**Noodle serving robot arm: product brief**

**Who and why**
- Noodle kiosks run late with one person, or none, at the counter. They need a six-axis arm on a short stand that takes a filled bowl from the hatch and hands it to a guest.
- We build small series and sell through dealers, who install and repair on site.

**Serving**
- Carries 2 kg at the tool face, bowl holder included.
- Takes our one-litre bowl: rim 184 mm across, 169 mm below the rim, 82 mm deep, 12 N full. No spilling.
- Brings the bowl's centre 650 mm from the arm's upright axis, all round, with the rim 200 to 500 mm above the worktop.
- Every joint reaches 180°/s.
- Staff teach it by leading it by hand.

**Guests**
- Works unfenced, to ISO 10218-1 and ISO/TS 15066.
- Holds its place when a guest leans on the holder beside the bowl with 100 N.
- Holds the bowl through a stop or power cut. One person can then move the arm to free somebody.
- Standing guests see from every side that it is live.

**Place**
- Bolts to the worktop on a base within 250 × 250 mm.
- 18 kg at most with its stand, so that one fitter can lift it.
- Steam, soup splashes and daily wiping, but no hosing. No loose cables along the arm.

**Fits with**
- Tool face to ISO 9409-1-50-4-M6, with 24 V at 0.5 A, three inputs and three outputs nearby for other holders.
- Separate control box: 48 V, 480 W.

**Business**
- 300 a year.
- Middle price: cost matters, but a dead kiosk costs the owner more.
- A dealer replaces a failed joint drive with hand tools.

## Design

## What the bowl asks of the arm

The bowl must stay level while its position and heading change. I put its centre 240 mm from the last upright axis, so the bowl clears the wrist. At 650 mm reach, the wrist's pitch axis is then 650 − 240 = 410 mm out.

That axis lies about 100 mm above the bowl's rim, so it works 300 to 600 mm above the worktop. A 250 mm stand puts the shoulder at 470 mm, near the middle of this band. Without the stand the shoulder is at 220 mm, and links of 530 mm in all reach only √(530² − 380²) + 240 = 609 mm at the top.

The farthest corner needs √(410² + 170²) = 444 mm of link. I choose 280 + 250 = 530 mm, so the elbow never has to straighten.

## Layout

| Choice | Taken | Alternative and why it loses |
|---|---|---|
| Wrist | Pitch parallel to shoulder and elbow, then yaw, then roll | Three axes that meet: forearm roll and tool roll line up when forearm and fork both point level and ahead, which is close to how it serves |
| Elbow | Links side by side | Forearm between two cheeks: a second bearing, to be lined up again whenever drive 3 is replaced |
| Reducer | Strain wave, 101:1 | Planetary: 5 arcmin of play is 1.1 mm at 770 mm, and the bowl has only 1 mm a side in the fork |
| Drives | Cartridges tested on the bench | Motor parts built into each casting: a dealer would have to set bearings on site |

Keeping the bowl level is now one sum: pitch cancels shoulder plus elbow. Base and yaw set the heading. The price is a wrist that hangs 97.5 mm to the side of the base axis.

## Torque, axis by axis

With 2 kg at the bowl's centre and estimated link masses, the shoulder holds about 31 N m at 650 mm. At full stretch it holds 9.81 × (1.5×0.14 + 2.6×0.41 + 1.8×0.53 + 0.2×0.61 + 2×0.77) = 38 N m.

| Axis | Needs | Drive gives: continuous / peak / brake |
|---|---|---|
| 1 base | no weight to hold | 41 / 70 / 81 N m |
| 2 shoulder | 38 N m | 41 / 70 / 81 N m |
| 3 elbow | 18 N m | 41 / 70 / 81 N m |
| 4 pitch | about 6 N m; 28 N m under a lean beside the bowl's centre, 33 N m at a tine's tip | 11 / 28 / 32 N m |
| 5 yaw | no weight to hold | 5 / 11 / 10 N m |
| 6 roll | 100 N × 0.09 m = 9 N m under a lean | 5 / 11 / 10 N m |

The arm motor gives 0.56 × 101 × 0.73 = 41 N m, and its brake 0.8 × 101 = 81 N m. Three equal arm drives mean one spare for three joints.

Axis 4 settles the third size. The lean puts 100 × 0.24 = 24 N m on it, and bowl and holder about 4 more. The size 11 gear of axes 5 and 6 stands 22 N m for a moment, so axis 4 gets a size 14 that stands 54. It shares its ball bearings, encoder and board with the smaller drives.

At 180°/s the arm motor turns at 3,030 rpm, and 0.56 N m × 317 rad/s = 178 W of its 180 W. All six motors together are rated 655 W, so the controller must share out the box's 480 W.

## Links that come apart at the ends

Each link is an extruded tube, 57 × 36 mm with a 3.3 mm wall, on 16 mm spigots of its two cast heads. Six M3 screws clamp each end, and two 5 mm dowels carry the reversing bending moment. At the brake's limit a dowel sees 81 / 0.053 = 1.5 kN, or about 140 MPa on the 2.2 mm wall. 6063-T6 yields at 170 MPa or more, so it stands that once; fatigue at the holes has to be worked out.

The dowel holes are reamed through tube and spigot together. A tube therefore stays with its heads, and a link is one spare part. Grey bands hide the screws.

## Fork and bowl

The fork is 8 mm plate with a 171 mm opening. The bowl hangs by its rim, which overlaps by 6.5 mm a side. The tines close in front to less than the bowl's 169 mm, so it can't slide out. The fork enters 45 mm under the rim, where the bowl is about 150 mm wide, and then lifts.

## Pieces for 300 arms a year

| Pieces | Material | Process | What it asks of the shape |
|---|---|---|---|
| Foot, column, heads, wrist housing | A356 | sand cast, milled | walls mostly of 4 to 5 mm, open ends for cores, 1.5 mm stock at drive seats |
| Link tubes | 6063-T6 | extruded, ends milled | one section throughout |
| Motor housings, bearing plates, cable tubes, seal carriers | 6061-T6 | turned | round, few clampings |
| Motor shafts | 42CrMo4 | turned, ground | journals for thin bearings |
| Output and tool flanges | 7075-T6 | turned, drilled | pilot and dowel held to 0.025 mm |
| Knuckle bracket, adapter | 6061-T6 | milled; turned and milled | flat seats, open pockets |
| Fork; foot cover | 6061-T6; 5052-H32 | laser | flat plate |
| Caps and covers | PA12 | sintered, painted | shells of about 2 mm, no mould |
| Bands; gaskets | silicone; foam | moulded; cut | simple rings |
| Light ring | resin | printed | translucent |
| Stand | S235 | laser, sawn, welded | two plates and a square post |
| Circuit boards | FR4 | etched, reflow soldered | round, to fit the castings and caps |

Gears, motors, brakes, encoders, bearings, seals and plugs are bought.

## Cables, stops and soup

A 4.4 mm bundle of 48 V, 0 V and a signal quad runs from board to board through hollow axes, 15 mm bore in the arm and 9 mm in the wrist. Loops in column and knuckle take the twist of axes 1, 4 and 5.

The box feeds motor power, brakes with gate drivers, and logic on separate rails. A stop opens the first two, and spring-applied brakes close on every axis. A release button with a six-way selector, on a lead from the box, is fixed to the worktop within reach of the arm. It feeds the brake rail without motor power and opens the chosen brake, to let one person move the arm.

Face seals close the three large joints, lip seals the wrist joints, and foam gaskets most of the caps.

## Assembly and repair

Each drive is built and run on the bench, lowered onto its seat and clocked by a pin. The foot goes down first, then column, upper arm, forearm, knuckle and wrist. Rear caps go on after the plugs. To reach drive 1, the dealer takes off the column, then unbolts the foot to unplug the drive from below; for drives 2 and 3, the link beside them.

## Check against the brief

| Target | Verdict |
|---|---|
| 2 kg | Met at 650 mm: about 31 N m against 41. Not shown at full stretch: 38 rests on estimated link masses, so weigh them; above 41 the arm motor must grow |
| Bowl fits; no spilling | Fit met cold, 169 mm in 171; a PP bowl swells by over 1 mm with hot soup, so try it hot. Spilling to be tested with water |
| 650 mm, rim at 200 to 500 mm, all round | Met: at least 740 mm, base ±360° |
| 180°/s | Met on motor ratings; the limit for contact forces may allow less in service |
| Teaching by hand | Button fitted; feel to be tested |
| ISO 10218-1, ISO/TS 15066 | To be tested; one reader gives both angles of each joint, so a second channel for the safety-rated limits must be worked out |
| 100 N lean | **Missed** at 650 mm: 65 + 27 = 92 N m against the shoulder brake's 81, so it slips. The brakes hold to about 560 mm, the motors with their 70 N m to less. At a tine's tip axis 4 slips too: 100 × 0.29 + 4 = 33 N m against 32. Axis 6 has 9.8 against 10 at the fork's edge. Both need stronger brakes, and the fork's two M4 screws a sum. The arm drives need a brake well over 92 / 101 = 0.91 N m, closed whenever the arm waits; gear, link dowels and the tight room behind drive 2 must be worked out again for it |
| Stop, power cut, freeing a guest | At rest the brakes hold: shoulder 38 N m against 81. But the bowl lies loose in the fork, and a hard stop on the way up can throw it: a braking ramp or a catch must be worked out. Release to be tested with the box |
| Live light | **Missed**: the ring laps over the cap's edge and shows a band about 6 mm high sideways, because short guests may miss one that only faces up, 552 mm above the worktop. But the upper arm can hide it from one side, and when the arm serves low, the elbow hides it from in front. A second light round the upper arm's elbow end must shine outward and forward; its window, board and leads through axis 3 have to be worked out, then both lights tested from all round |
| Base | Met: 200 × 200 mm |
| 18 kg | Met: budget 14.1 kg; adding up the pieces gives about 15.5, still to be weighed |
| Steam, splashes, wiping | To be tested; no IP rating claimed |
| No loose cables | Met for the arm |
| Tool face; 24 V and signals | Met: four M6 on 50 mm; eight poles for 24 V, 0 V and six signals |
| 48 V, 480 W | Met only with the controller's power limit |
| Drive replaced with hand tools | To be tested on site |
| Middle price | Not costed |

**Weak spots**
- At full stretch the shoulder gear runs above its nominal 31 N m, which costs life; how much must be worked out from the serving cycle.
- Collisions are sensed from motor current alone, since there are no torque sensors. Nothing tells the arm where guests are, so a safety-rated limit in the controller holds its speed everywhere to what measured contact forces allow, which may slow serving. The limit gets its value from those measurements, before any arm meets a guest.
- The 28 mm between the folded links can trap a hand. Seen along the elbow's axis, the 57 mm wide tubes cross once the links close to 2 × atan(28.5 / 53) = 57°. A safety-rated limit therefore brings the elbow to rest by 60°, which is 120° from straight. This costs reach close to the column: the wrist's pitch axis stays at least 266 mm from the shoulder, but serving at 650 mm needs 410 mm or more. The crook at the joint still pinches, so contact forces must be measured there too.
- The brakes have no levers, so freeing a guest depends on the box and its battery. The box tests the battery before each start and refuses to start on a weak one. The release button opens one chosen brake at a time, in short pulses. The arm still sinks a little with each, so the helper must hold up about 31 / 0.65 = 48 N at the bowl while pressing the button; whether one person can must be tried before release.
- The tool socket is at the wrist's tail, so a powered holder needs a short outside lead.
- With the fork turned sideways, a lean tips axis 4's bearing with over 30 N m. Axis 5's smaller bearing sees over 25 N m from a lean at any heading. Both must be checked against the ordered gears.

The model that follows has neither the stronger brakes nor the second light. Both hold up its release, because each one protects a guest.

design.py (build123d, millimetres) builds the pieces and their assembly, and ends with product, the parts list, where each made piece names the folder of its shop programs. Its other words: bodies: what moves as one, the first standing still; joins: how the copies of a body hold; joints: a tree, each at 0 in the pose drawn; couples: gears, screws, belts and cables; cables: drawn only; order: each copy with the way it comes from, and how far; show: about six seconds of the product at work; stands: false if it is held, hung or bolted down; mounted: what a wall, door or bench holds; carries: the load of its use; yearly: how many are made in a year; spec: the ratings, loads, sizes and flows of such a product; drives: what moves each axis; tools: tool points with their payload; tolerances: datums, sizes and fits that matter, by piece. Part 1 of 4:

FILE: design.py
"""Six-axis collaborative arm on a stand, carrying a noodle bowl in a fork."""

import functools
from math import cos, exp, pi, radians, sin, sqrt, tan
from types import SimpleNamespace as Sizes

from build123d import *


# ---------------------------------------------------------------- axes and pose
SHOULDER, UPPER_ARM, FOREARM = 220, 280, 250  # foot to axis 2, axis 2 to 3, axis 3 to 4
KNUCKLE_RISE, WRIST_DROP, FLANGE_REACH = 9, 96, 86  # axis 4 over the wrist's seam, axis 6 under it, axis 5 to the tool face
FOOT_TURN, LEAN, DROOP, SWIVEL = -28, 17, 20.5, 3  # foot on the stand, upper arm from plumb, forearm from level, tool from the arm's plane
GEAR_SIDE = 28.5  # axis 1 to the backs of gears 2 and 3
RATIO = 101

# ---------------------------------------------------------------- outside
BARREL_D, BAND_W, JOINT_BAND_W, BAND_T, GAP = 90, 11, 17, 1, 0.5
WAIST, WAIST_W, COLUMN_TOP, COLUMN_TOP_D, TAPER_Z, CAP_H = 113, 26, 293, 85, 230, 9
FOOT_LOBE, FOOT_HOLLOW, FOOT_FLARE_H, FOOT_TAPER = 26, 14.5, 48, 2  # a bell on a cone: its flare at a lobe and between lobes, its height, the cone's degrees
FOOT_PCD, WELL_D, WELL_FLOOR, FOOT_WALL = 114, 15, 16, 5
FOOT_COVER_D, FOOT_COVER_T, FOOT_COVER_PCD, INLET_Y, INLET_Z, INLET_WALL, INLET_FACE_D = 100, 3, 90, 58, 20, 7, 28
FOOT_PIN, FOOT_PIN_L, FOOT_PIN_UP = 5, 12, 4.5  # two dowels on the bolt circle
FOOT_PIN_DEEP, FOOT_SLOT_L = 5.5, 7  # one dowel centres the foot in a reamed hole, the other clocks it in a radial slot
LINK_W, LINK_T, LINK_R, LINK_CROWN = 57, 36, 10, 130
LINK_WALL, LINK_STOCK, CUFF_T, SPIGOT_L, SPIGOT_WALL, LINK_SCREW_Y = 3, 0.3, 0.8, 16, 5, 11
LINK_PIN, LINK_PIN_L, LINK_PIN_X = 5, 8, 7.5  # two dowels under each narrow band carry the link's bending moment
ARM_NECK, ELBOW_NECK, WRIST_NECK = 53, 48, 87  # from a head's axis to its tube
ARM_MID, ELBOW_MID, WRIST_MID = 55.5, -8.5, -7.5  # the tube's middle, along the head's axis from the gear's back, in the wrist head from 7.5 in front of it, toward the output
DOME_R, DOME_EDGE, DOME_TOP, DOME_BLEND, DOME_NECK_BLEND = 43.5, 69.5, 76.5, 11, 8
FLARE = [(60, 68, 57, 24, 60), (74, 60.5, 43, 15, 95), (WRIST_NECK, LINK_W, LINK_T, LINK_R, LINK_CROWN)]  # x, width, depth, corner, crown
ELBOW_BACK = Sizes(z=-46, r=39, mouth=30.5, pcd=68, depth=24, tip=36, notch=36.5)
WRIST_BACK = Sizes(z=-55, r=33.5, mouth=25.5, pcd=58, depth=23.5, tip=31, notch=30.5)
WRIST_HEAD_R, WRIST_HEAD_TAPER_Z, CAST_WALL, STOCK, PRINT_L, NOTCH_W = 38, -27, 4.5, 1.5, 18, 10
KNUCKLE_D, KNUCKLE_TOP_D, KNUCKLE_H, SEAM_SCREW_Z = 73, 71, 57, 7
WRIST_D, WRIST_WAIST_D, WRIST_TAIL, WRIST_NOSE = 71, 68, 55, 78
NOSE_D, TAIL_CAP_D, TAIL_CAP_T, TAIL_MOUTH_D, TAIL_PCD = 65.4, 62, 4, 48, 54
TAIL_SPIGOT, TAIL_RING, TAIL_GROOVE_D, TAIL_GROOVE_W, KNUCKLE_GASKET_D = 5, (44, 2), 45, 2.8, 62  # the tail cap's O-ring is squeezed by a quarter
COVER_SCREW, ANCHOR_SCREW = (-8, 20), (5, 5)  # along axis 6, degrees below it
COVER_PAD_D = 7
MITRE_START, MITRE_ANGLE = 3, 48  # the wrist cover's mitre ends in a land, not a feather edge: from axis 5 at the height of axis 6, degrees from level
BUTTON_X, BUTTON_D, BUTTON_TURN, PAD, PAD_TURN = -61, 14, 226, (13, 25), 138
BUTTON_WAY, BUTTON_WAY_D, LEAD_GROOVE_W, LEAD_GROOVE_ROOF = -6, 6, 3, 1  # the button's plug passes the holes in cover and housing
NOSE_CARRIER_D, NOSE_COLLAR_D, NOSE_COLLAR_L, NOSE_SPIGOT_D, NOSE_SPIGOT_L, NOSE_SCREW_BACK = 64.4, 66.4, 8, 62.4, 7, 3
SERVICE_W, SERVICE_H, SERVICE_T, NAIL, NAIL_TURN = 54, 27, 1.4, (4, 8, 2), 15
HATCH, HATCH_R, HATCH_Z, WING_W, WING_T, WING_L, BARB, BARB_SLOPE = (34, 12), 4, 276.5, 13, 1.5, 13, 0.8, 45
WING_PRELOAD, CATCH_DEEP, CATCH, CATCH_R, CATCH_W = 0.4, 2.4, (22, 14.4), 4, 4  # how far the wings stay bent; the barbs' catch, milled behind the hatch at a depth under the cover's seat
GASKET_T, GASKET_GAP, GASKET_W, TAPE_T, TAPE_GAP = 2, 1.4, 2.2, 1, 0.65  # closed-cell foam under each cover, free and squeezed
JOINT_SEAL_D, JOINT_SEAL_DEEP = 86, 2  # in the seams of axes 1 to 3
LIGHT_IN, LIGHT_T, LIGHT_SKIRT_D, LIGHT_SKIRT_H = 52, 2.5, 79, 5.6  # the ring's skirt laps over the cap's edge, to shine sideways
LAMP_PCD, LIGHT_BOARD_D, LIGHT_BOARD_Z, TOOL_BOARD_D, TOOL_BOARD_X, BOARD_PCD, BOARD_T, SOCKET_NUT_H = 59, 64, 293, 45, 39, 36, 1.6, 2
CAP_BORE, CAP_SPIGOT, CAP_SCREW_Z, SHELL = 78.5, 9, 288, 2
PLAY, CAST_PLAY = 0.3, 0.8  # a side: a sintered cover to a machined face, and to a cast one
BRACKET = Sizes(d=67, h=17, floor=5, pocket=50, blend=4.5, plate=55, plate_t=7, face=46, way=10, hole=16)

# ISO 9409-1-50-4-M6
TOOL_D, TOOL_T, TOOL_PCD, TOOL_PILOT, TOOL_PILOT_DEEP, TOOL_PIN = 63, 12, 50, 31.5, 6.2, 6
TOOL_SCREW_DEEP, ADAPTER_PILOT = 5.3, 5
TANG_PLAY = 0.5  # the fork's plate is as rolled, within 0.35; its two screws pull the tang's end onto the pocket's floor
ADAPTER_T, TANG_W, TANG_END, TANG_SUNK, TANG_SCREW_Y = 13, 50, 131, 3, 20
FORK_T, FORK_SHOULDER, FORK_W, FORK_KNEE, FORK_BORE = 8, 110, 196, 200, 171
FORK_BOW, FORK_BOW_W, FORK_TIP, FORK_TIP_W = 252, 187, 278, 166  # the tines close to 156 round the 169 bowl: the fork enters 45 under the rim, then lifts
FORK_HOLES, FORK_HOLE_D = [(170, 65), (170, -65), (106, 0)], 11
BOWL_REACH, BOWL_D, BOWL_RIM_H, BOWL_DEPTH, BOWL_FOOT_D = 240, 184, 4, 80, 100
BOWL_SIDE = [(84.5, 0), (82.5, -15), (79.5, -29), (75.5, -42), (70, -54), (63, -65), (54, -74)]  # radius and depth between the ribs
STAND_TOP_D, STAND_TOP_T, POST, POST_WALL = 154, 10, 80, 3
STAND, FLOOR_PLATE, FLOOR_PLATE_T, ANCHOR_PITCH = 250, 200, 6, 160

# ---------------------------------------------------------------- the three drives, z from the gear's back toward the output
PLATE_T, PILOT_L, LIP_T, STANDOFF_L, BUSHING_T, BUSHING_L, COLLAR_W, COLLAR_T = 2.5, 2, 2, 6, 0.6, 3, 0.9, 1
FIT, PRESS, K5 = 0.04, 0.02, 0.008  # on a diameter: play of a pilot or bonded seat, grip on a dowel, grip of a ground journal
DIAMOND_PLAY, DIAMOND_LAND, DIAMOND_ACROSS = 0.02, 0.2, 0.8  # a diamond pin's play in its hole; its lands and its width across the relief, in diameters
SEAT_PIN_PLAY = 0.06  # of the diamond pin that clocks a drive in its casting, whose hole is drilled in a jig
SLIDE, LIGHT_PRESS = 0.02, 0.01  # each thin bearing has one sliding ring and one tight one
END_GAP = 1  # between the ends of what turns with the motor and what turns with the output; the lengths between them scatter by 0.6 at worst
SPRING_ROOM, SPRING_FREE = 0.8, 1.6  # the motor bearings' wave spring, fitted and free
GROOVE_W, GROOVE_DEEP = 1.4, 0.78  # an O-ring's groove, in cords
LINK_PILOT, LINK_PILOT_H = 24, 1.5  # a wrist drive's output face
ENCODER = Sizes(h=5, ear_t=0.8, ear_w=5, wall=0.8, roof=1.7, air_gap=0.5, ring_t=1, web_t=0.6, free=0.6, hub_l=3.2, hub_t=0.8, setting=0.7)  # setting: how far a ring can slide on its seat


def drive_sizes(**given):
    j = Sizes(**given)
    j.seat = -PLATE_T - j.flange_t
    j.bearing_z = -PLATE_T - PILOT_L
    j.seal_z = j.bearing_z + j.front[2] + LIP_T
    j.hub_z = j.seal_z + j.seal_w + 1.5
    j.wave_top = j.gear_h - 1
    j.wall_z = j.stator_z - j.stator_l - 1
    j.brake_z = -j.housing_l - j.brake_l
    j.back = j.brake_z - ENCODER.ear_t
    j.board_z = j.back - STANDOFF_L
    j.tube_end = j.brake_z - ENCODER.h
    j.code_z = j.tube_end + ENCODER.roof + ENCODER.air_gap
    j.shaft_end = j.code_z + ENCODER.ring_t + END_GAP
    j.face = j.gear_h + j.web_t
    j.mouth = j.face - 1
    j.rim_z = j.gear_h - j.rim_l
    j.step = 360 / j.bolts
    j.inner_z = j.wave_top - j.inner[2]
    j.nose = j.inner_z - END_GAP
    j.room = j.gear_d + 1
    j.rated = int(min(j.torque * RATIO * j.efficiency, j.average))  # what the motor gives for good, within the gear's allowed average torque
    return j


ARM = drive_sizes(  # axes 1 to 3
    name="Arm", size=17, screw=3, small=2.5, bolts=8, dowel=3, seat_dowel=8, gear_screw=25, mount_screw=35, flange_screw=12, brake_screw=16, out_dowel=8, out_dowel_turn=22.5,
    gear_d=80, gear_pcd=74, ring_h=19, out_d=60, out_pcd=54, gear_h=26.5, spline_h=7.5, flex_d=42, gear_pilot=64, roller_pcd=62, roller=3, o_rings=((66, 1), (46, 1)),
    flange_t=5, housing_d=66, housing_l=33, stator_d=60, stator_bore=37, stator_z=-6, stator_l=21, rotor_bore=28,
    front=(30, 37, 4), rear=(25, 32, 4), inner=(20, 27, 4), bearings=("6706", "6705", "6704"), seal_w=4, wave_bore=25, wave_grip=0.04, shaft_bore=19, flats=23, ring_bore=22, waves=6, strip=0.24,
    brake_d=50, brake_l=11, brake_pcd=43, disc_d=37, encoder_d=37, output_ring=27, lead_r=27.5, lead_hole=4.5,
    tube_d=18, tube_bore=15, flange_d=82, web_t=6, head_depth=0, rim_l=4, board_d=58, board_hole=14, seat_t=8.5, core=2,
    watts=180, torque=0.56, top_torque=0.95, amps=6.3, efficiency=0.73, nominal=31, average=51, peak=70, momentary=140,
    holding=0.8, grams=dict(stator=200, rotor=55, brake=100, disc=6), gear_grams=(50, 60, 215, 175, 70))
WRIST_SIZES = dict(
    name="Wrist", size=11, screw=2.5, small=2, bolts=6, dowel=2.5, seat_dowel=6, gear_screw=16, mount_screw=22, flange_screw=8, brake_screw=12, out_dowel=12, out_dowel_turn=16,
    gear_d=62, gear_pcd=56, ring_h=10, out_d=44, out_pcd=37, gear_h=17, spline_h=6, flex_d=28, gear_pilot=47, roller_pcd=46, roller=2.2, o_rings=((49, 1), (31, 1)),
    flange_t=4, housing_d=49, housing_l=24, stator_d=45, stator_bore=24, stator_z=-6, stator_l=12, rotor_bore=16.5,
    front=(17, 23, 4), rear=(15, 21, 4), inner=(12, 18, 4), bearings=("6703", "6702", "6701"), seal_w=3, wave_bore=15, wave_grip=0.03, shaft_bore=11.5, flats=13.4, ring_bore=13, waves=4, strip=0.22,
    brake_d=38, brake_l=8, brake_pcd=32, disc_d=27, encoder_d=27, output_ring=18, lead_r=20.7, lead_hole=3.3,
    tube_d=10.8, tube_bore=9, flange_d=50, web_t=7, head_depth=2.7, rim_l=3.5, board_d=48, board_hole=9, seat_t=7, core=1.5,
    wiper_d=58, wiper_w=4, carrier_bolts=6, link_pcd=40, link_bolts=range(6),
    watts=30, torque=0.08, top_torque=0.2, amps=1.6, efficiency=0.62, nominal=5, average=8.9, peak=11, momentary=22,
    holding=0.1, grams=dict(stator=65, rotor=18, brake=42, disc=3), gear_grams=(26, 18, 70, 50, 36))
WRIST = drive_sizes(**WRIST_SIZES)  # axes 5 and 6
PITCH = drive_sizes(**WRIST_SIZES | dict(  # axis 4 bears the fork's whole overhang: a size 14 unit, a longer motor and brake
    name="Pitch", size=14, screw=3, bolts=8, dowel=3, gear_screw=22, mount_screw=30, flange_screw=10, brake_screw=18, out_dowel=14, out_dowel_turn=67.5,
    gear_d=70, gear_pcd=64, ring_h=16.5, out_d=50, out_pcd=44, gear_h=23.5, spline_h=7, flex_d=35, gear_pilot=55, roller_pcd=53, roller=2.5, o_rings=((57, 1), (38, 0.6)),
    housing_l=32, stator_l=20, brake_l=14, flange_d=55, web_t=8, head_depth=3.3,
    wiper_d=63, wiper_w=5, carrier_bolts=3, link_pcd=45, link_bolts=(0, 3, 4, 7),  # the link's threads lie outside the O-ring, above and below the knuckle's ring
    watts=55, torque=0.17, top_torque=0.43, amps=3.2, efficiency=0.65, nominal=7.8, average=11, peak=28, momentary=54,
    holding=0.32, grams=dict(stator=125, rotor=32, brake=88, disc=3), gear_grams=(38, 42, 175, 100, 50)))
HEAD_RIM, RIM_SCREW_Z = ARM.rim_z - 3, ARM.rim_z + 3.5  # a head laps over the gear's screw heads
WAIST_GEAR = WAIST + WAIST_W - 5 - ARM.face
WRIST_MOUTH, PITCH_GEAR = WRIST.mouth, WRIST.face - PITCH.face
CARRIER_SCREW_UP, PITCH_CARRIER_TURN = WRIST.face - GAP - SEAM_SCREW_Z - WRIST.rim_z, 70
YAW_GEAR, ROLL_GEAR = GAP - WRIST.face, TOOL_T + WRIST.face - FLANGE_REACH
# plugs on the boards: place (radius, angle), the way that the cable leaves, and the size of socket and plug
SIGNAL_PLUG, TOOL_BUS_PLUG, SMALL_PLUG, ENCODER_PLUG = (6, 4, 6.2), (7, 4, 6.2), (4, 3, 4.5), (6, 3, 4.5)
ARM.plugs = dict(tube=(19.5, 125, 215, (12, 9, 2.4)), link=(19.5, 245, 335, (12, 9, 2.4)), motor=(19, 12, 282, (16, 9, 2.4)),
                 tube_signal=(14.5, 82, 172, SIGNAL_PLUG), link_signal=(14.5, 202, 292, SIGNAL_PLUG), lamp=(24, 204, 204, SMALL_PLUG), encoder=(13, 303, 303, ENCODER_PLUG))
WRIST.plugs = PITCH.plugs = dict(tube=(17, 128, 218, (8, 9, 2.4)), link=(17, 248, 338, (8, 9, 2.4)), motor=(15.2, 14, 284, (12.8, 8, 2.4)),
                                 tube_signal=(14.5, 86, 176, SIGNAL_PLUG), link_signal=(14.5, 206, 296, SIGNAL_PLUG), encoder=(10, 303, 303, ENCODER_PLUG))
PLUG_RUN = 6.5  # kept free before each side-entry socket
LIGHT_PLUG, TOOL_PLUGS = (20, 60, 60, SMALL_PLUG), dict(bus=(6, 0, 0, TOOL_BUS_PLUG), button=(17, 120, 120, SMALL_PLUG))
ARM.lead, WRIST.lead, PITCH.lead, SIGNAL_LEAD, ENCODER_LEAD, THIN = 2.4, 1.8, 1.8, 2, 1.2, 1
LEAD_TURN, BUNDLE_D, BEND_R = 30, 4.4, 3.15  # where motor leads leave; over a bus cable's three strands; a bend's radius in diameters
CLAMP_H, CLIP_T, CLIP_W = 3, 1, 5  # a strain relief over its board; a P-clip's strap

# ---------------------------------------------------------------- screws: pitch, clearance hole, head across, key
METRIC = {2: (0.4, 2.4, 3.8, 1.5), 2.5: (0.45, 2.9, 4.5, 2), 3: (0.5, 3.4, 5.5, 2.5), 4: (0.7, 4.5, 7, 3), 6: (1, 6.6, 10, 5), 8: (1.25, 9, 13, 6), 10: (0.75, 10.5, 15, 13), 16: (1.5, 16.5, 22, 19)}  # the last two are the sockets' fine threads
SUNK = 0.2  # a countersunk head lies this far under a curved face
DRILL_POINT = 118


# ================================================================ helpers
def outline(corners):
    """Corners (r, z) or (r, z, chamfer) of a half section, with the chamfers cut."""
    points = []
    for before, corner, after in zip([corners[-1], *corners], corners, [*corners[1:], corners[0]]):
        here = Vector(*corner[:2])
        cuts = [here + (Vector(*other[:2]) - here).normalized() * corner[2] for other in (before, after)] if len(corner) > 2 else [here]
        points += [(round(p.X, 4), round(p.Y, 4)) for p in cuts]
    return points


def half_section(corners):
    with BuildSketch(Plane.XZ) as sketch:
        Polygon(*outline(corners), align=None)
    return sketch.sketch


def turned(corners):
    with BuildPart() as part:
        revolve(half_section(corners), Axis.Z)
    return part.part


def ring(bore, d, z0, z1, edge=0):
    cut = (edge,) if edge else ()
    return turned([(bore / 2, z0, *cut), (d / 2, z0, *cut), (d / 2, z1, *cut), (bore / 2, z1, *cut)])


def rod(d, z0, z1, plane=Plane.XY):
    return Solid.make_cylinder(d / 2, z1 - z0, plane.offset(z0))


def across(x, z):
    """The plane square to a link at x, about its middle at height z."""
    return Plane((x, 0, z), x_dir=(0, 1, 0), z_dir=(1, 0, 0))


def link_section(inset=0.0, w=LINK_W, t=LINK_T, corner=LINK_R, crown=LINK_CROWN):
    w, t, crown = w / 2 - inset, t / 2 - inset, crown - inset
    edge = t - crown + sqrt(crown**2 - w**2)
    with BuildSketch() as sketch:
        with BuildLine():
            ThreePointArc((w, edge), (0, t), (-w, edge))
            Line((-w, edge), (-w, -edge))
            ThreePointArc((-w, -edge), (0, -t), (w, -edge))
            Line((w, -edge), (w, edge))
        make_face()
        fillet(sketch.vertices(), corner - inset)
    return sketch.sketch


def link_bar(x0, x1, mid, inset=0.0, *shape):
    with BuildPart() as part:
        extrude(across(x0, mid) * link_section(inset, *shape), x1 - x0, dir=(1, 0, 0))
    return part.part


def blended(first, second, radius):
    """Two bodies as one, with a blend where they meet."""
    both = first + second
    return both.fillet(radius, new_edges(first, second, combined=both))


FLIP = Rot(180, 0, 0)


def circle_of(pcd, z, count, start=0.0):
    """Places on a bolt circle. Like all places of holes and screws, their z points out of the work."""
    return [Rot(0, 0, start + 360 * k / count) * Pos(pcd / 2, 0, z) for k in range(count)]


def under(places):
    return [place * FLIP for place in places]


def radial(d, z, count, start=0.0):
    return [place * Rot(0, 90, 0) for place in circle_of(d, z, count, start)]


def sunk(places, depth):
    return [place * Pos(0, 0, -depth) for place in places]


def moved(frame, places):
    return [frame * place for place in places]


def holes(places, d, depth, tap=0, thread=0, sink=0, head=0, head_depth=0, ream=False, above=0):
    """A pattern of holes. depth: of the full diameter; above: how much higher the work may stand round the mouth."""
    return Sizes(places=places, d=d, depth=depth, tap=tap, thread=thread, sink=sink, head=head, head_depth=head_depth, ream=ream, above=above)


def tapped(places, m, thread, above=0, runout=3):
    """runout: how many pitches the drill goes past the thread."""
    return holes(places, m - METRIC[m][0], thread + runout * METRIC[m][0], tap=m, thread=thread, above=above)


def tapped_through(places, m, wall, above=0):
    return tapped(places, m, wall + 2 * METRIC[m][0], above)


def clear(places, m, wall, head_depth=0, above=0):
    return holes(places, METRIC[m][1], wall + 0.5, head=METRIC[m][2] + (0.5 if m < 6 else 1) if head_depth else 0, head_depth=head_depth, above=above)


def countersunk(places, m, wall, above=0):
    return holes(places, METRIC[m][1], wall + 0.5, sink=2.24 * m + 2 * SUNK, above=above)


def reamed(places, d, depth):
    return holes(places, d, depth, ream=True)


def drill(*patterns):
    """Cuts patterns of holes into the piece that is being built."""
    tools = []
    for h in patterns:
        r, top = h.d / 2, h.above + 0.5
        side = [(r, -h.depth), (0, -h.depth - r / tan(radians(DRILL_POINT / 2)))]
        if h.tap:
            side = [(h.tap / 2, top), (h.tap / 2, -h.thread), (r, -h.thread), *side]
        elif h.sink:
            side = [(h.sink / 2 + h.above, top), (h.sink / 2 + h.above, h.above), (r, r - h.sink / 2), *side]
        elif h.head:
            side = [(h.head / 2, top), (h.head / 2, -h.head_depth), (r, -h.head_depth), *side]
        else:
            side = [(r, top), *side]
        tool = turned([(0, top), *side])
        tools += [place * tool for place in h.places]
    add(tools, mode=Mode.SUBTRACT)


def cut(*bodies):
    for body in bodies:
        add(body, mode=Mode.SUBTRACT)


def slab(plane, w, h, depth, corner):
    with BuildPart() as part:
        with BuildSketch(plane):
            RectangleRounded(w, h, corner)
        extrude(amount=depth)
    return part.part


def rounded_section(corners, blends):
    """A half section with round corners: blends maps the number of a corner to its radius."""
    with BuildSketch(Plane.XZ) as sketch:
        Polygon(*corners, align=None)
        for k, radius in blends.items():
            fillet(sketch.vertices().sort_by_distance(corners[k])[0], radius)
    return sketch.sketch


def rounded(corners, blends):
    """A turned body whose seam lies away from the link."""
    with BuildPart() as part:
        revolve(Rot(0, 0, 180) * rounded_section(corners, blends), Axis.Z)
    return part.part


def gasket(d):
    with BuildPart() as part:
        with BuildSketch():
            Circle(d / 2)
            Circle(d / 2 - GASKET_W, mode=Mode.SUBTRACT)
        extrude(amount=GASKET_T)
    return part.part


# ================================================================ stand
def foot_bolts(z):
    return circle_of(FOOT_PCD, z, 4, 45)


def foot_pins(z):
    return circle_of(FOOT_PCD, z, 2)


def stand_top_holes():
    turn = Rot(0, 0, FOOT_TURN)
    return [tapped_through(moved(turn, foot_bolts(STAND_TOP_T)), 8, STAND_TOP_T), reamed(moved(turn, foot_pins(STAND_TOP_T)), FOOT_PIN - PRESS, STAND_TOP_T + 1)]


def stand_top_outline():
    with BuildSketch() as sketch:
        Circle(STAND_TOP_D / 2)
        Circle(POST / 4, mode=Mode.SUBTRACT)  # vents the post
    return sketch.sketch


def make_stand_top():
    with BuildPart() as part:
        extrude(stand_top_outline(), STAND_TOP_T)
        drill(*stand_top_holes())
    return part.part


def make_stand_post():
    with BuildPart() as part:
        with BuildSketch():
            RectangleRounded(POST, POST, 2 * POST_WALL)
            RectangleRounded(POST - 2 * POST_WALL, POST - 2 * POST_WALL, POST_WALL, mode=Mode.SUBTRACT)
        extrude(amount=STAND - STAND_TOP_T - FLOOR_PLATE_T)
    return part.part


def make_floor_plate():
    with BuildPart() as part:
        with BuildSketch():
            RectangleRounded(FLOOR_PLATE, FLOOR_PLATE, 20)
            with GridLocations(ANCHOR_PITCH, ANCHOR_PITCH, 2, 2):
                Circle(5.5, mode=Mode.SUBTRACT)  # for M10 floor anchors
        extrude(amount=FLOOR_PLATE_T)
    return part.part


# ================================================================ a drive's seat in a casting, and a link's rim on its flange
def mount_places(j, z):
    return circle_of(j.gear_pcd, z, j.bolts)


def gear_places(j, z):
    return circle_of(j.gear_pcd, z, j.bolts // 2, j.step / 2)


def dowel_place(j, z):
    return circle_of(j.gear_pcd, z, 1, 1.5 * j.step)


def seat_holes(j, frame, blind=False):
    places = moved(frame, mount_places(j, j.seat))
    screws = tapped(places, j.screw, j.seat_t - 0.5) if blind else tapped_through(places, j.screw, j.seat_t)
    return [screws, reamed(moved(frame, dowel_place(j, j.seat)), j.dowel, j.seat_dowel / 2 + 1)]


def seat_room(j, mouth, behind=0):
    """What is machined out for a drive: the gear's room down to the seat, the bore that centres the motor housing, and on the arm a recess for the joint's seal."""
    gear, bore, end = j.room / 2, j.housing_d / 2, j.seat - j.seat_t - behind - 0.5
    seal = JOINT_SEAL_D / 2
    lip = [(gear, mouth - JOINT_SEAL_DEEP), (seal, mouth - JOINT_SEAL_DEEP), (seal, mouth - 0.3), (seal + 0.3, mouth)] if j is ARM else [(gear, mouth - 0.5), (gear + 0.5, mouth)]
    return [(0, end), (bore, end), (bore, j.seat, 0.5), (gear, j.seat), *lip, (0, mouth)]


def seat_core(j, mouth, behind=0):
    """The same as cast, out to the end of its core print."""
    gear, bore = j.room / 2 - STOCK, j.housing_d / 2 - STOCK
    return [(0, mouth + PRINT_L + 1), (gear - 1, mouth + PRINT_L), (gear, mouth), (gear, j.seat + STOCK + 2), (gear - 2, j.seat + STOCK), (bore, j.seat + STOCK), (bore, j.seat - j.seat_t - behind)]


def rim_screws():
    return radial(BARREL_D - 2 * BAND_T, RIM_SCREW_Z, ARM.bolts, ARM.step / 2)


def rim_bore(start):
    r = (ARM.flange_d + FIT) / 2
    return turned([(0, start), (r + 0.5, start), (r, start + 0.5), (r, ARM.face), (0, ARM.face)])


RIM_WALL = (BARREL_D - ARM.flange_d) / 2 - BAND_T
RIM_CORE = ARM.flange_d / 2 - 2.5


# ================================================================ foot
def foot_radius(z, flare):
    return BARREL_D / 2 + (WAIST - GAP - z) * tan(radians(FOOT_TAPER)) + flare * exp(-((z / FOOT_FLARE_H) ** 3))


def lobed(z, inset):
    turns = [k * pi / 16 for k in range(32)]
    radius = lambda a: foot_radius(z, FOOT_LOBE - (FOOT_LOBE - FOOT_HOLLOW) * cos(2 * a) ** 4) - inset
    return Wire([Edge.make_spline([Vector(radius(a) * sin(a), radius(a) * cos(a), z) for a in turns], periodic=True, parameters=list(range(33)))])


def bell(low, high, inset=0):
    return Solid.make_loft([lobed(low + (high - low) * k / 12, inset) for k in range(13)])


FOOT_DRIVE = Pos(0, 0, WAIST_GEAR) * Rot(0, 0, -FOOT_TURN)
FOOT_INLET = Plane((0, INLET_Y, INLET_Z), x_dir=(1, 0, 0), z_dir=(0, 1, 0)).location
FOOT_COVER_SEAT = FOOT_COVER_T + GAP


@functools.cache
def foot_core():
    below = WAIST_GEAR + ARM.seat - ARM.seat_t
    with BuildPart() as part:
        add(bell(0, below, FOOT_WALL + GAP))
        cut(rod(3 * FOOT_PCD, -1, FOOT_COVER_SEAT + FOOT_WALL))
        for place in foot_bolts(0):
            cut(place * slab(Plane((10, 0, 0)), WELL_D + 2 * FOOT_WALL + 20, WELL_D + 2 * FOOT_WALL, below - 5, 12))
        cut(FOOT_INLET * slab(Plane((0, 8, -INLET_WALL)), INLET_FACE_D + 4, 42, 2 * INLET_WALL, 12))  # a pad for the socket's thread
        mouth = FOOT_COVER_PCD / 2 - 5
        add(turned([(0, -PRINT_L), (mouth - 1, -PRINT_L), (mouth, -STOCK), (mouth, FOOT_COVER_SEAT + FOOT_WALL + 1), (0, FOOT_COVER_SEAT + FOOT_WALL + 1)]))
        add(Pos(0, 0, WAIST_GEAR) * turned([*seat_core(ARM, WAIST - GAP - WAIST_GEAR, 1), (0, ARM.seat - ARM.seat_t - 1)]))
    return part.part


def foot_cover_screws(z):
    return under(circle_of(FOOT_COVER_PCD, z, 4))


def foot_holes():
    wells = holes(foot_bolts(WELL_FLOOR), METRIC[8][1], WELL_FLOOR + 1)
    return dict(wells=[wells], pin=[reamed(under(foot_pins(0)[:1]), FOOT_PIN, FOOT_PIN_DEEP)], seat=seat_holes(ARM, FOOT_DRIVE), cover=[tapped_through(foot_cover_screws(FOOT_COVER_SEAT), 3, FOOT_WALL)], inlet=[tapped_through([FOOT_INLET], 16, INLET_WALL)])


def foot_slot():
    with BuildSketch() as sketch:
        with Locations(foot_pins(0)[1]):
            SlotOverall(FOOT_SLOT_L, FOOT_PIN + FIT)
    return sketch.sketch


def make_foot():
    with BuildPart() as part:
        add(bell(0, WAIST - GAP))
        cut(foot_core(), FOOT_DRIVE * turned(seat_room(ARM, WAIST - GAP - WAIST_GEAR)), rod(FOOT_COVER_D + 1, -1, FOOT_COVER_SEAT))
        add([place * rod(WELL_D, 0, WAIST) for place in foot_bolts(WELL_FLOOR)], mode=Mode.SUBTRACT)
        cut(FOOT_INLET * rod(INLET_FACE_D, 0, 15))  # spot face with room for the supply socket's spanner
        extrude(foot_slot(), FOOT_PIN_DEEP, dir=(0, 0, 1), mode=Mode.SUBTRACT)
        drill(*sum(foot_holes().values(), []))
    return part.part


def foot_cover_holes():
    return [countersunk(foot_cover_screws(0), 3, FOOT_COVER_T)]


def make_foot_cover():
    with BuildPart() as part:
        with BuildSketch():
            Circle(FOOT_COVER_D / 2)
        extrude(amount=FOOT_COVER_T)
        drill(*foot_cover_holes())
    return part.part


# ================================================================ column
COLUMN_BASE = Pos(0, 0, WAIST_GEAR)
COLUMN_SIDE = Plane((0, -GEAR_SIDE, SHOULDER), x_dir=(0, 0, 1), z_dir=(0, -1, 0)).location
COLUMN_DRIVE = COLUMN_SIDE * Rot(0, 0, LEAN + 3 * ARM.step)
STUB_MOUTH, COLUMN_WALL = HEAD_RIM - GAP, CAST_WALL + 0.3
SERVICE_FACE = Plane((-BARREL_D / 2 - 1, 0, COLUMN_TOP - SERVICE_H / 2), x_dir=(0, 1, 0), z_dir=(1, 0, 0))


def column_radius(z):
    return (BARREL_D - (BARREL_D - COLUMN_TOP_D) * (z - TAPER_Z) / (COLUMN_TOP - TAPER_Z)) / 2


HATCH_SEAT = SERVICE_T - column_radius(HATCH_Z)


def column_barrel(inset, top):
    r, low = BARREL_D / 2 - inset, WAIST + WAIST_W
    return Rot(0, 0, 90) * turned([(0, low), (r, low), (r, TAPER_Z), (column_radius(top) - inset, top), (0, top)])


def service_patch(play, top):
    """The outline of the service cover, open upward, as a prism into the column's wall."""
    plane = SERVICE_FACE.shift_origin(SERVICE_FACE.origin + Vector(0, 0, top / 2))
    return slab(plane, SERVICE_W - 2 * play, SERVICE_H + top - 2 * play, 20, 8)


@functools.cache
def column_skin(top=COLUMN_TOP):
    r = BARREL_D / 2
    stub = COLUMN_SIDE * turned([(0, -GEAR_SIDE), (r - 3, -GEAR_SIDE), (r, STUB_MOUTH), (0, STUB_MOUTH)])
    return blended(column_barrel(0, top), stub, 2) - (service_patch(0, 30) - column_barrel(SERVICE_T, top + 30))


@functools.cache
def column_core():
    r, shelf, behind, mouth = BARREL_D / 2 - COLUMN_WALL, WAIST_GEAR + ARM.face, ARM.seat - ARM.seat_t, CAP_BORE / 2 - STOCK
    with BuildPart() as part:
        add(Rot(0, 0, 90) * turned([(0, WAIST - PRINT_L - 1), (RIM_CORE, WAIST - PRINT_L), (RIM_CORE, shelf + 5), (r, shelf + 12), (r, TAPER_Z), (mouth, COLUMN_TOP - CAP_SPIGOT - 1), (mouth - 1, COLUMN_TOP + PRINT_L), (0, COLUMN_TOP + PRINT_L + 1)]))
        cut(COLUMN_SIDE * turned([(0, behind), (BARREL_D / 2, behind, 2), (BARREL_D / 2, STUB_MOUTH), (0, STUB_MOUTH)]))
        add(COLUMN_SIDE * turned([*seat_core(ARM, STUB_MOUTH, 1), (0, behind - 1)]))
    return part.part


def cap_screws():
    return radial(2 * column_radius(CAP_SCREW_Z), CAP_SCREW_Z, 3, 0)


def column_holes():
    return dict(seat=seat_holes(ARM, COLUMN_DRIVE), rim=[countersunk(moved(COLUMN_BASE, rim_screws()), 3, RIM_WALL), countersunk(cap_screws(), 3, column_radius(CAP_SCREW_Z) - CAP_BORE / 2)])


def make_column():
    with BuildPart() as part:
        add(column_skin())
        add(rod(BARREL_D - 2 * BAND_T, WAIST, WAIST + WAIST_W))
        cut(column_core(), COLUMN_BASE * rim_bore(WAIST - WAIST_GEAR), COLUMN_SIDE * turned(seat_room(ARM, STUB_MOUTH)), rod(CAP_BORE, COLUMN_TOP - CAP_SPIGOT - 1, COLUMN_TOP))
        cut(slab(SERVICE_FACE.shift_origin((SERVICE_FACE.origin.X, 0, HATCH_Z)), *HATCH, 13, HATCH_R))  # hatch to inspect the cables
        cut(slab(Plane((HATCH_SEAT + CATCH_DEEP, 0, HATCH_Z), x_dir=(0, 1, 0), z_dir=(1, 0, 0)), *CATCH, CATCH_W, CATCH_R))
        drill(*sum(column_holes().values(), []))
    return part.part


def light_board_screws(z):
    return under(circle_of(BOARD_PCD, z, 3, 30))


def cap_inserts():
    return sunk(cap_screws(), column_radius(CAP_SCREW_Z) - CAP_BORE / 2 + PLAY)


def make_column_cap():
    r, bore, top, low = COLUMN_TOP_D / 2, CAP_BORE / 2 - PLAY, COLUMN_TOP + CAP_H, COLUMN_TOP - CAP_SPIGOT
    roof = top - LIGHT_T - SHELL
    with BuildPart() as part:
        add(rounded([(0, top), (r, top), (r, COLUMN_TOP + GASKET_GAP), (bore, COLUMN_TOP + GASKET_GAP), (bore, low + 0.6), (bore - 0.6, low), (bore - SHELL, low), (bore - SHELL, roof), (0, roof)], {}))
        for place in cap_inserts():
            add(place * slab(Plane.XY.offset(-6), 2 * (CAP_SCREW_Z - low), 8, 5, 2))
        add([place * rod(6, LIGHT_BOARD_Z + BOARD_T - roof - 1, 0) for place in light_board_screws(LIGHT_BOARD_Z + BOARD_T)])
        cut(ring(LIGHT_IN, COLUMN_TOP_D + 1, top - LIGHT_T, top + 1), ring(LIGHT_SKIRT_D, COLUMN_TOP_D + 1, top - LIGHT_SKIRT_H, top + 1))
        drill(holes(circle_of(LAMP_PCD, top - LIGHT_T, 6), 6, SHELL), holes(cap_inserts(), 4, 6), holes(light_board_screws(LIGHT_BOARD_Z + BOARD_T), 1.7, 5.6))
    return part.part


def make_light_ring():
    top, r = COLUMN_TOP + CAP_H, COLUMN_TOP_D / 2
    bore, skirt, seat, end = LIGHT_IN / 2 + PLAY, LIGHT_SKIRT_D / 2 + PLAY, top - LIGHT_T, top - LIGHT_SKIRT_H + PLAY
    with BuildPart() as part:
        add(turned([(bore, seat), (skirt, seat), (skirt, end), (r, end), (r, top + 0.4), (bore, top + 0.4)]))
        fillet(part.edges().group_by(Axis.Z)[-1], 1)
    return part.part


def make_column_gasket():
    return gasket(CAP_BORE + 2 * GASKET_W)


def hatch_frame(thick):
    """A strip round the hatch, on the floor of the service cover's recess."""
    plane, (w, h) = SERVICE_FACE.shift_origin((SERVICE_FACE.origin.X, 0, HATCH_Z)), HATCH
    with BuildPart() as part:
        add(slab(plane, w + 2 * (PLAY + GASKET_W), h + 2 * (PLAY + GASKET_W), 15, HATCH_R + PLAY + GASKET_W))
        cut(slab(plane, w + 2 * PLAY, h + 2 * PLAY, 15, HATCH_R + PLAY), column_barrel(SERVICE_T, COLUMN_TOP))
        add(column_barrel(SERVICE_T - thick, COLUMN_TOP), mode=Mode.INTERSECT)
    return part.part


def wing(side):
    """One of two springs on a post, drawn free. Its barb presses on the catch's edge and draws the cover onto its seal, on a slope that lets go at a pull of about 25 N."""
    edge, post, heel, rise = HATCH[1] / 2, 1.5, HATCH[1] / 2 - 0.8, tan(radians(BARB_SLOPE))
    crest, root = HATCH_SEAT + CATCH_DEEP + (BARB - WING_PRELOAD) / rise, HATCH_SEAT - SERVICE_T / 2
    tip = crest - (BARB + PLAY) / rise
    far = crest + WING_L
    corners = [(root, post), (far, post), (far, heel - WING_T), (crest, edge + BARB - WING_T), (tip, edge - PLAY - WING_T), (tip, edge - PLAY), (crest, edge + BARB), (far, heel), (far + 2, heel - 1)]
    return [(x, side * z) for x, z in corners]


def make_service_cover():
    nail, (w, h, deep) = Rot(0, 0, NAIL_TURN) * Plane((-column_radius(HATCH_Z), 0, HATCH_Z), x_dir=(0, 1, 0), z_dir=(1, 0, 0)).location, NAIL
    with BuildPart() as part:
        add(service_patch(CAST_PLAY, 30) & column_barrel(0, COLUMN_TOP - PLAY) - column_barrel(SERVICE_T, COLUMN_TOP))
        cut(hatch_frame(TAPE_GAP))
        with BuildSketch(Plane.XZ.shift_origin((0, 0, HATCH_Z))):
            Polygon(*wing(-1), *wing(1)[::-1], align=None)
        extrude(amount=WING_W / 2, both=True)
        add(nail * slab(Plane.XY.offset(SERVICE_T / 2), w + 2, h + 2, deep + 0.3, 2))  # the nail recess is blind
        cut(nail * slab(Plane.XY.offset(-1), w, h, deep + 1, 1.5))
    return part.part


# ================================================================ upper arm and forearm
def link_screws(x, inset):
    """Six screws round a tube's end: three on each crown."""
    leans = [k * LINK_SCREW_Y / LINK_CROWN for k in (1, 0, -1)]
    normals = [(lean, sqrt(1 - lean**2)) for lean in leans]
    return [Plane((x, lean * (LINK_CROWN - inset), b * (LINK_T / 2 - LINK_CROWN + rise * (LINK_CROWN - inset))), z_dir=(0, lean, b * rise)).location for lean, rise in normals for b in (1, -1)]


def link_pins(x, inset):
    """A dowel in each narrow side of a tube's end. Its hole is reamed through tube and spigot together."""
    return [Plane((x, a * (LINK_W / 2 - inset), 0), z_dir=(0, a, 0)).location for a in (1, -1)]


def spigot_holes(neck, mid):
    root, inset = Pos(neck, 0, mid), LINK_WALL + FIT
    return [tapped_through(moved(root, link_screws(BAND_W / 2, inset)), 3, SPIGOT_WALL), reamed(moved(root, link_pins(LINK_PIN_X, inset)), LINK_PIN - PRESS, SPIGOT_WALL + 1)]


def spigot(neck, mid):
    with BuildPart() as part:
        add(link_bar(neck, neck + SPIGOT_L, mid, LINK_WALL + FIT))
        chamfer(part.edges().group_by(Axis.X)[-1], 0.5)
    return part.part


def neck_core(start, neck, mid):
    return link_bar(start, neck + SPIGOT_L + PRINT_L, mid, LINK_WALL + SPIGOT_WALL)


def dome(wall, start):
    with BuildPart() as part:
        with BuildSketch(Plane.XZ.rotated((0, 0, 180))) as sketch:
            with BuildLine():
                Polyline((0, DOME_TOP - wall), (0, start), (BARREL_D / 2 - wall, start), (DOME_R - wall, DOME_EDGE - wall))
                TangentArc((0, DOME_TOP - wall), (DOME_R - wall, DOME_EDGE - wall), tangent=(1, 0))
            make_face()
            fillet(sketch.vertices().sort_by(Axis.X)[-2], DOME_BLEND - wall)
        revolve(axis=Axis.Z)
    return part.part


@functools.cache
def arm_head_skin():
    return blended(dome(0, HEAD_RIM + BAND_W), link_bar(0, ARM_NECK, ARM_MID), DOME_NECK_BLEND)


@functools.cache
def arm_head_core():
    with BuildPart() as part:
        add(dome(CAST_WALL - 0.5, ARM.face + 5))
        add(turned([(0, HEAD_RIM - PRINT_L - 1), (RIM_CORE, HEAD_RIM - PRINT_L), (RIM_CORE, ARM.face + 6), (0, ARM.face + 6)]))
        add(neck_core(0, ARM_NECK, ARM_MID))
    return part.part


def arm_head_holes():
    return [countersunk(rim_screws(), 3, RIM_WALL), *spigot_holes(ARM_NECK, ARM_MID)]


def make_arm_head():
    with BuildPart() as part:
        add(arm_head_skin())
        split(bisect_by=Plane.XY.offset(HEAD_RIM + JOINT_BAND_W))
        add(rod(BARREL_D - 2 * BAND_T, HEAD_RIM, HEAD_RIM + JOINT_BAND_W))
        add(spigot(ARM_NECK, ARM_MID))
        cut(arm_head_core(), rim_bore(HEAD_RIM))
        drill(*arm_head_holes())
    return part.part


UPPER_TUBE, FORE_TUBE = UPPER_ARM - 2 * ARM_NECK, FOREARM - ELBOW_NECK - WRIST_NECK


def tube_screws(length):
    return link_screws(BAND_W / 2, CUFF_T) + link_screws(length - BAND_W / 2, CUFF_T)


def tube_pins(length):
    return link_pins(LINK_PIN_X, CUFF_T) + link_pins(length - LINK_PIN_X, CUFF_T)


def tube_holes(length):
    wall = LINK_WALL - CUFF_T
    return [countersunk(tube_screws(length), 3, wall), reamed(tube_pins(length), LINK_PIN - PRESS, wall + 1)]


def link_tube(length):
    with BuildPart() as part:
        add(link_bar(0, length, 0, CUFF_T))
        add(link_bar(BAND_W, length - BAND_W, 0))
        cut(link_bar(0, length, 0, LINK_WALL + LINK_STOCK))
        cut(link_bar(0, SPIGOT_L + 1, 0, LINK_WALL), link_bar(length - SPIGOT_L - 1, length, 0, LINK_WALL))  # milled to the spigots
        drill(*tube_holes(length))
    return part.part


def make_upper_arm_tube():
    return link_tube(UPPER_TUBE)


def make_forearm_tube():
    return link_tube(FORE_TUBE)


def back_screws(back):
    return under(circle_of(back.pcd, back.z, 3, 60))


def back_core(back, top, wide):
    """The room round a motor behind its seat, and the mouth that the cap shuts."""
    return [(wide - 1.5, top), (wide, top - 1.5), (back.r - CAST_WALL + 1, back.z + 6.5), (back.r - CAST_WALL - 0.5, back.z + 5), (back.mouth - STOCK, back.z + 5), (back.mouth - STOCK, back.z - PRINT_L), (0, back.z - PRINT_L - 1)]


def back_room(back):
    with BuildPart() as part:
        with BuildSketch(Plane.XY.offset(back.z - 1)):
            Circle(back.mouth)
            SlotOverall(2 * back.notch, NOTCH_W)  # the cable's way
            with Locations((-back.notch, 0)):
                Rectangle(2 * (back.notch - back.mouth + 1), 12, mode=Mode.SUBTRACT)
            Circle(back.mouth)
        extrude(amount=8)
    return part.part


ELBOW_DRIVE, PITCH_DRIVE = Rot(0, 0, LEAN - DROOP - ARM.step), Pos(0, 0, PITCH_GEAR) * Rot(0, 0, -WRIST.step)
PITCH_CARRIER = Pos(0, 0, PITCH_GEAR) * Rot(0, 0, PITCH_CARRIER_TURN)

DUCT = Plane((40, 0, -14), z_dir=(-10, 0, -28))  # the cable's way round the elbow motor
DUCT_L = 30


@functools.cache
def elbow_head_skin():
    r = BARREL_D / 2
    barrel = rounded([(0, STUB_MOUTH), (r, STUB_MOUTH), (r, -16), (ELBOW_BACK.r, ELBOW_BACK.z), (0, ELBOW_BACK.z)], {2: 80})
    blister = (rod(23, 0, DUCT_L + 10, DUCT) & Solid.make_box(ELBOW_NECK - 1, 40, 30, Plane((0, -20, ELBOW_BACK.z))))
    return blended(barrel, link_bar(0, ELBOW_NECK, ELBOW_MID), 2) + blister


@functools.cache
def elbow_head_core():
    top = ARM.seat - ARM.seat_t
    with BuildPart() as part:
        add(neck_core(30, ELBOW_NECK, ELBOW_MID))
        add(rod(15, 0, DUCT_L - 4, DUCT))
        cut(turned([(0, top), (BARREL_D / 2 - CAST_WALL, top), (BARREL_D / 2 - GAP, top + 6), (BARREL_D / 2 - GAP, STUB_MOUTH), (0, STUB_MOUTH)]))
        add(Rot(0, 0, 180) * turned([*seat_core(ARM, STUB_MOUTH), *back_core(ELBOW_BACK, top, BARREL_D / 2 - CAST_WALL)]))
    return part.part


def elbow_head_holes():
    return dict(seat=seat_holes(ARM, ELBOW_DRIVE), back=[tapped_through(back_screws(ELBOW_BACK), 2.5, 5)], spigot=spigot_holes(ELBOW_NECK, ELBOW_MID))


def make_elbow_head():
    with BuildPart() as part:
        add(elbow_head_skin())
        add(spigot(ELBOW_NECK, ELBOW_MID))
        cut(elbow_head_core(), turned(seat_room(ARM, STUB_MOUTH)), back_room(ELBOW_BACK))
        drill(*sum(elbow_head_holes().values(), []))
    return part.part


def flare(insets):
    with BuildPart() as part:
        loft([across(x, WRIST_MID) * link_section(inset, *shape) for inset, (x, *shape) in zip(insets, FLARE)])
        add(link_bar(0, FLARE[0][0], WRIST_MID, insets[0], *FLARE[0][1:]))
    return part.part


@functools.cache
def wrist_head_skin():
    barrel = rounded([(0, WRIST_MOUTH), (WRIST_HEAD_R, WRIST_MOUTH), (WRIST_HEAD_R, WRIST_HEAD_TAPER_Z), (WRIST_BACK.r, WRIST_BACK.z), (0, WRIST_BACK.z)], {2: 100})
    return barrel + flare((0, 0, 0))


@functools.cache
def wrist_head_core():
    top, seat = PITCH_GEAR + PITCH.seat - PITCH.seat_t, [(r, PITCH_GEAR + z) for r, z in seat_core(PITCH, PITCH.mouth)]
    with BuildPart() as part:
        add(flare((CAST_WALL, CAST_WALL + 1, LINK_WALL + SPIGOT_WALL)))
        add(neck_core(WRIST_NECK, WRIST_NECK, WRIST_MID))
        cut(rod(2 * WRIST_HEAD_R, top, WRIST_MOUTH), Solid.make_box(30, 80, 80, Plane((-10, -40, -50))))
        add(Rot(0, 0, 180) * turned([*seat, *back_core(WRIST_BACK, top, WRIST_HEAD_R - CAST_WALL)]))
    return part.part


def carrier_screws(j, d):
    return radial(d, j.rim_z + CARRIER_SCREW_UP, j.carrier_bolts)


def pitch_carrier_screws():
    return moved(PITCH_CARRIER, carrier_screws(PITCH, 2 * WRIST_HEAD_R))


def wrist_head_holes():
    carrier = clear(pitch_carrier_screws(), 3, WRIST_HEAD_R - PITCH.room / 2)
    return dict(seat=seat_holes(PITCH, PITCH_DRIVE), back=[tapped_through(back_screws(WRIST_BACK), 2.5, 7)], spigot=[*spigot_holes(WRIST_NECK, WRIST_MID), carrier])


def make_wrist_head():
    with BuildPart() as part:
        add(wrist_head_skin())
        add(spigot(WRIST_NECK, WRIST_MID))
        cut(wrist_head_core(), Pos(0, 0, PITCH_GEAR) * turned(seat_room(PITCH, PITCH.mouth)), back_room(WRIST_BACK))
        drill(*sum(wrist_head_holes().values(), []))
    return part.part


BACK_CAP_FLOOR = 3.5


def back_cap(back):
    rim, end = back.z - GASKET_GAP, back.z - back.depth
    skin = rounded([(0, rim), (back.r, rim), (back.tip, end + 1), (0, end)], {2: 6})
    with BuildPart() as part:
        add(skin)
        cut(rounded([(0, rim + 1), (back.r - GASKET_W, rim + 1), (back.tip - SHELL + 0.3, end + 1 + SHELL), (0, end + SHELL)], {2: 4}))
        for place in back_screws(back):
            add(place * rod(7.6, 0, back.depth) & skin)
            add(place * rod(4.5, 0, BACK_CAP_FLOOR))  # stops on the casting, and sets the gasket's squeeze
            cut(place * slab(Plane((3, 0, BACK_CAP_FLOOR)), 11.2, 5.2, back.depth, 2.55))
        drill(clear(sunk(back_screws(back), -BACK_CAP_FLOOR), 2.5, BACK_CAP_FLOOR))
    return part.part


def make_elbow_cap():
    return back_cap(ELBOW_BACK)


def make_wrist_head_cap():
    return back_cap(WRIST_BACK)


def make_elbow_gasket():
    return gasket(2 * ELBOW_BACK.r)


def make_wrist_head_gasket():
    return gasket(2 * WRIST_BACK.r)


# ================================================================ grey bands over the screwed seams
def make_waist_band():
    return ring(BARREL_D - 2 * BAND_T + FIT, BARREL_D, 0, WAIST_W)


def make_joint_band():
    return ring(BARREL_D - 2 * BAND_T + FIT, BARREL_D, 0, JOINT_BAND_W)


def make_link_band():
    with BuildPart() as part:
        add(link_bar(0, BAND_W, 0, CUFF_T - BAND_T))
        cut(link_bar(0, BAND_W, 0, CUFF_T - FIT / 2))
    return part.part


# ================================================================ knuckle: origin on axis 5 at the wrist's seam
PITCH_OUTPUT = Plane((0, BRACKET.face + WRIST.face, KNUCKLE_RISE), x_dir=(0, 0, 1), z_dir=(0, -1, 0)).location
YAW_OUTPUT = Pos(0, 0, YAW_GEAR) * Rot(0, 0, 90)
PILOT_ROOM = LINK_PILOT_H + 1.5
PLATE_BACK = BRACKET.face - BRACKET.plate_t
NECK_BLEND = Vector(sqrt((BRACKET.d / 2 + BRACKET.blend) ** 2 - (PLATE_BACK - BRACKET.blend) ** 2), PLATE_BACK - BRACKET.blend)  # middle of the throat between ring and plate


def link_places(j, z):
    return [circle_of(j.link_pcd, z, j.bolts, j.step / 2)[k] for k in j.link_bolts]


def out_dowel_place(j, z):
    return circle_of(j.out_pcd, z, 1, j.out_dowel_turn)


def pitch_screws():
    return moved(PITCH_OUTPUT, link_places(PITCH, WRIST.face + BRACKET.plate_t))


def yaw_screws():
    return moved(YAW_OUTPUT, link_places(WRIST, WRIST.face + BRACKET.floor))


def knuckle_screws(d):
    return radial(d, SEAM_SCREW_Z, 6, 180)[:4]  # none behind, where the bracket's plate stands


def bracket_holes():
    yaw_pin, pitch_pin = (under(out_dowel_place(j, WRIST.face)) for j in (WRIST, PITCH))
    return dict(yaw=[clear(yaw_screws(), 3, BRACKET.floor)], yaw_pin=[reamed(moved(YAW_OUTPUT, yaw_pin), WRIST.dowel, BRACKET.floor + 1)],
                pitch=[holes(moved(PITCH_OUTPUT, under([Pos(0, 0, WRIST.face)])), BRACKET.way, BRACKET.face - BRACKET.pocket / 2 + 1), reamed(moved(PITCH_OUTPUT, pitch_pin), PITCH.dowel, 4.5)],
                jig=[countersunk(pitch_screws(), 3, BRACKET.plate_t), tapped(knuckle_screws(BRACKET.d), 3, 5.8, runout=2)])


def make_knuckle_bracket():
    b = BRACKET
    with BuildPart() as part:
        with BuildSketch(Plane.XY.offset(GAP)):
            Polygon((0, 0), NECK_BLEND, (NECK_BLEND.X, PLATE_BACK), (-NECK_BLEND.X, PLATE_BACK), (-NECK_BLEND.X, NECK_BLEND.Y), align=None)
            with Locations(NECK_BLEND, (-NECK_BLEND.X, NECK_BLEND.Y)):
                Circle(b.blend, mode=Mode.SUBTRACT)
            Circle(b.d / 2)
        extrude(amount=b.h)
        add(PITCH_OUTPUT * rod(b.plate, WRIST.face, WRIST.face + b.plate_t))
        cut(rod(b.pocket, GAP + b.floor, GAP + b.h), rod(b.hole, 0, b.h))
        cut(*[frame * rod(LINK_PILOT + FIT, WRIST.face - 1, WRIST.face + PILOT_ROOM) for frame in (PITCH_OUTPUT, YAW_OUTPUT)])
        drill(*sum(bracket_holes().values(), []))
    return part.part


def make_knuckle_cap():
    r, top, bore, ledge = KNUCKLE_D / 2, KNUCKLE_TOP_D / 2, BRACKET.d / 2 + PLAY, GAP + BRACKET.h + GASKET_GAP
    with BuildPart() as part:
        add(rounded([(0, 0), (r, 0), (r, 16), (top, KNUCKLE_H - 1), (0, KNUCKLE_H)], {2: 400, 3: 3}))
        cut(rounded([(0, -1), (bore, -1), (bore, BRACKET.h + 1), (top - SHELL, KNUCKLE_H - 1 - SHELL), (0, KNUCKLE_H - SHELL)], {3: 1.5}))
        add(ring(KNUCKLE_GASKET_D - 3 * GASKET_W, 2 * bore + 1, ledge, ledge + SHELL))  # shuts the cable's room on a gasket
        cut(slab(Plane((0, r + 1, 0), x_dir=(1, 0, 0), z_dir=(0, -1, 0)), 2 * NECK_BLEND.X - 2, 2 * (BRACKET.h + 2 * GAP), 12, 0.5))
        drill(clear(knuckle_screws(KNUCKLE_D), 3, r - bore))
    return part.part


def make_knuckle_gasket():
    return gasket(KNUCKLE_GASKET_D)


def knuckle_sleeve():
    """Lines the cable's way through the bracket; its collar is shut in by drive 4's grommet."""
    bore, r, floor, end = WRIST.tube_bore / 2, BRACKET.way / 2 - FIT, WRIST.face + PILOT_ROOM, WRIST.face + BRACKET.face - BRACKET.pocket / 2 + GAP
    return turned([(bore, floor - GAP), (r + 1, floor - GAP), (r + 1, floor), (r, floor), (r, end, 0.15), (bore, end, 0.25)])


# ================================================================ wrist: origin on axis 5 at the seam, tool toward -x
YAW_SEAT = Pos(0, 0, YAW_GEAR)
YAW_DRIVE = YAW_SEAT * Rot(0, 0, 180)  # its bus plugs lie toward the tail
YAW_CARRIER = YAW_SEAT * Rot(0, 0, WRIST.step / 2)
ROLL_AXIS = Plane((0, 0, -WRIST_DROP), x_dir=(0, 0, 1), z_dir=(-1, 0, 0)).location
ROLL_OUTPUT = ROLL_AXIS * Pos(0, 0, -ROLL_GEAR)
ROLL_DRIVE = ROLL_OUTPUT * Rot(0, 0, WRIST.step)
NOSE_END, NOSE_SEAT_MORE = WRIST.seat - ROLL_GEAR, 3
TAIL_SEAT, COVER_BORE = TAIL_CAP_T - WRIST_TAIL, NOSE_D + 2 * CAST_PLAY


def on_barrel(x, turn, d=WRIST_D):
    """A place on the barrel of axis 6; turn counts from +y toward +z."""
    return Pos(x, 0, -WRIST_DROP) * Rot(turn - 90, 0, 0) * Pos(0, 0, d / 2)


def both_sides(x, below, d=WRIST_D):
    return [on_barrel(x, 180 + below, d), on_barrel(x, -below, d)]


def wrist_upright(more=0.0):
    return Rot(0, 0, 180) * turned([(0, -GAP), (KNUCKLE_D / 2 + more, -GAP), (KNUCKLE_D / 2 + more, -30), (WRIST_WAIST_D / 2 + more, -WRIST_DROP), (0, -WRIST_DROP)])


def wrist_nose():
    """With the two pads on which the cover is screwed."""
    with BuildPart() as part:
        with Locations(*both_sides(*COVER_SCREW, COVER_BORE)):
            Cone(COVER_PAD_D / 2 + 2, COVER_PAD_D / 2 - 2, 4)
        add(ROLL_AXIS * Rot(0, 0, 180) * rod(COVER_BORE, -1, NOSE_END), mode=Mode.INTERSECT)
        add(ROLL_AXIS * Rot(0, 0, 180) * rod(NOSE_D, -1, NOSE_END))
    return part.part
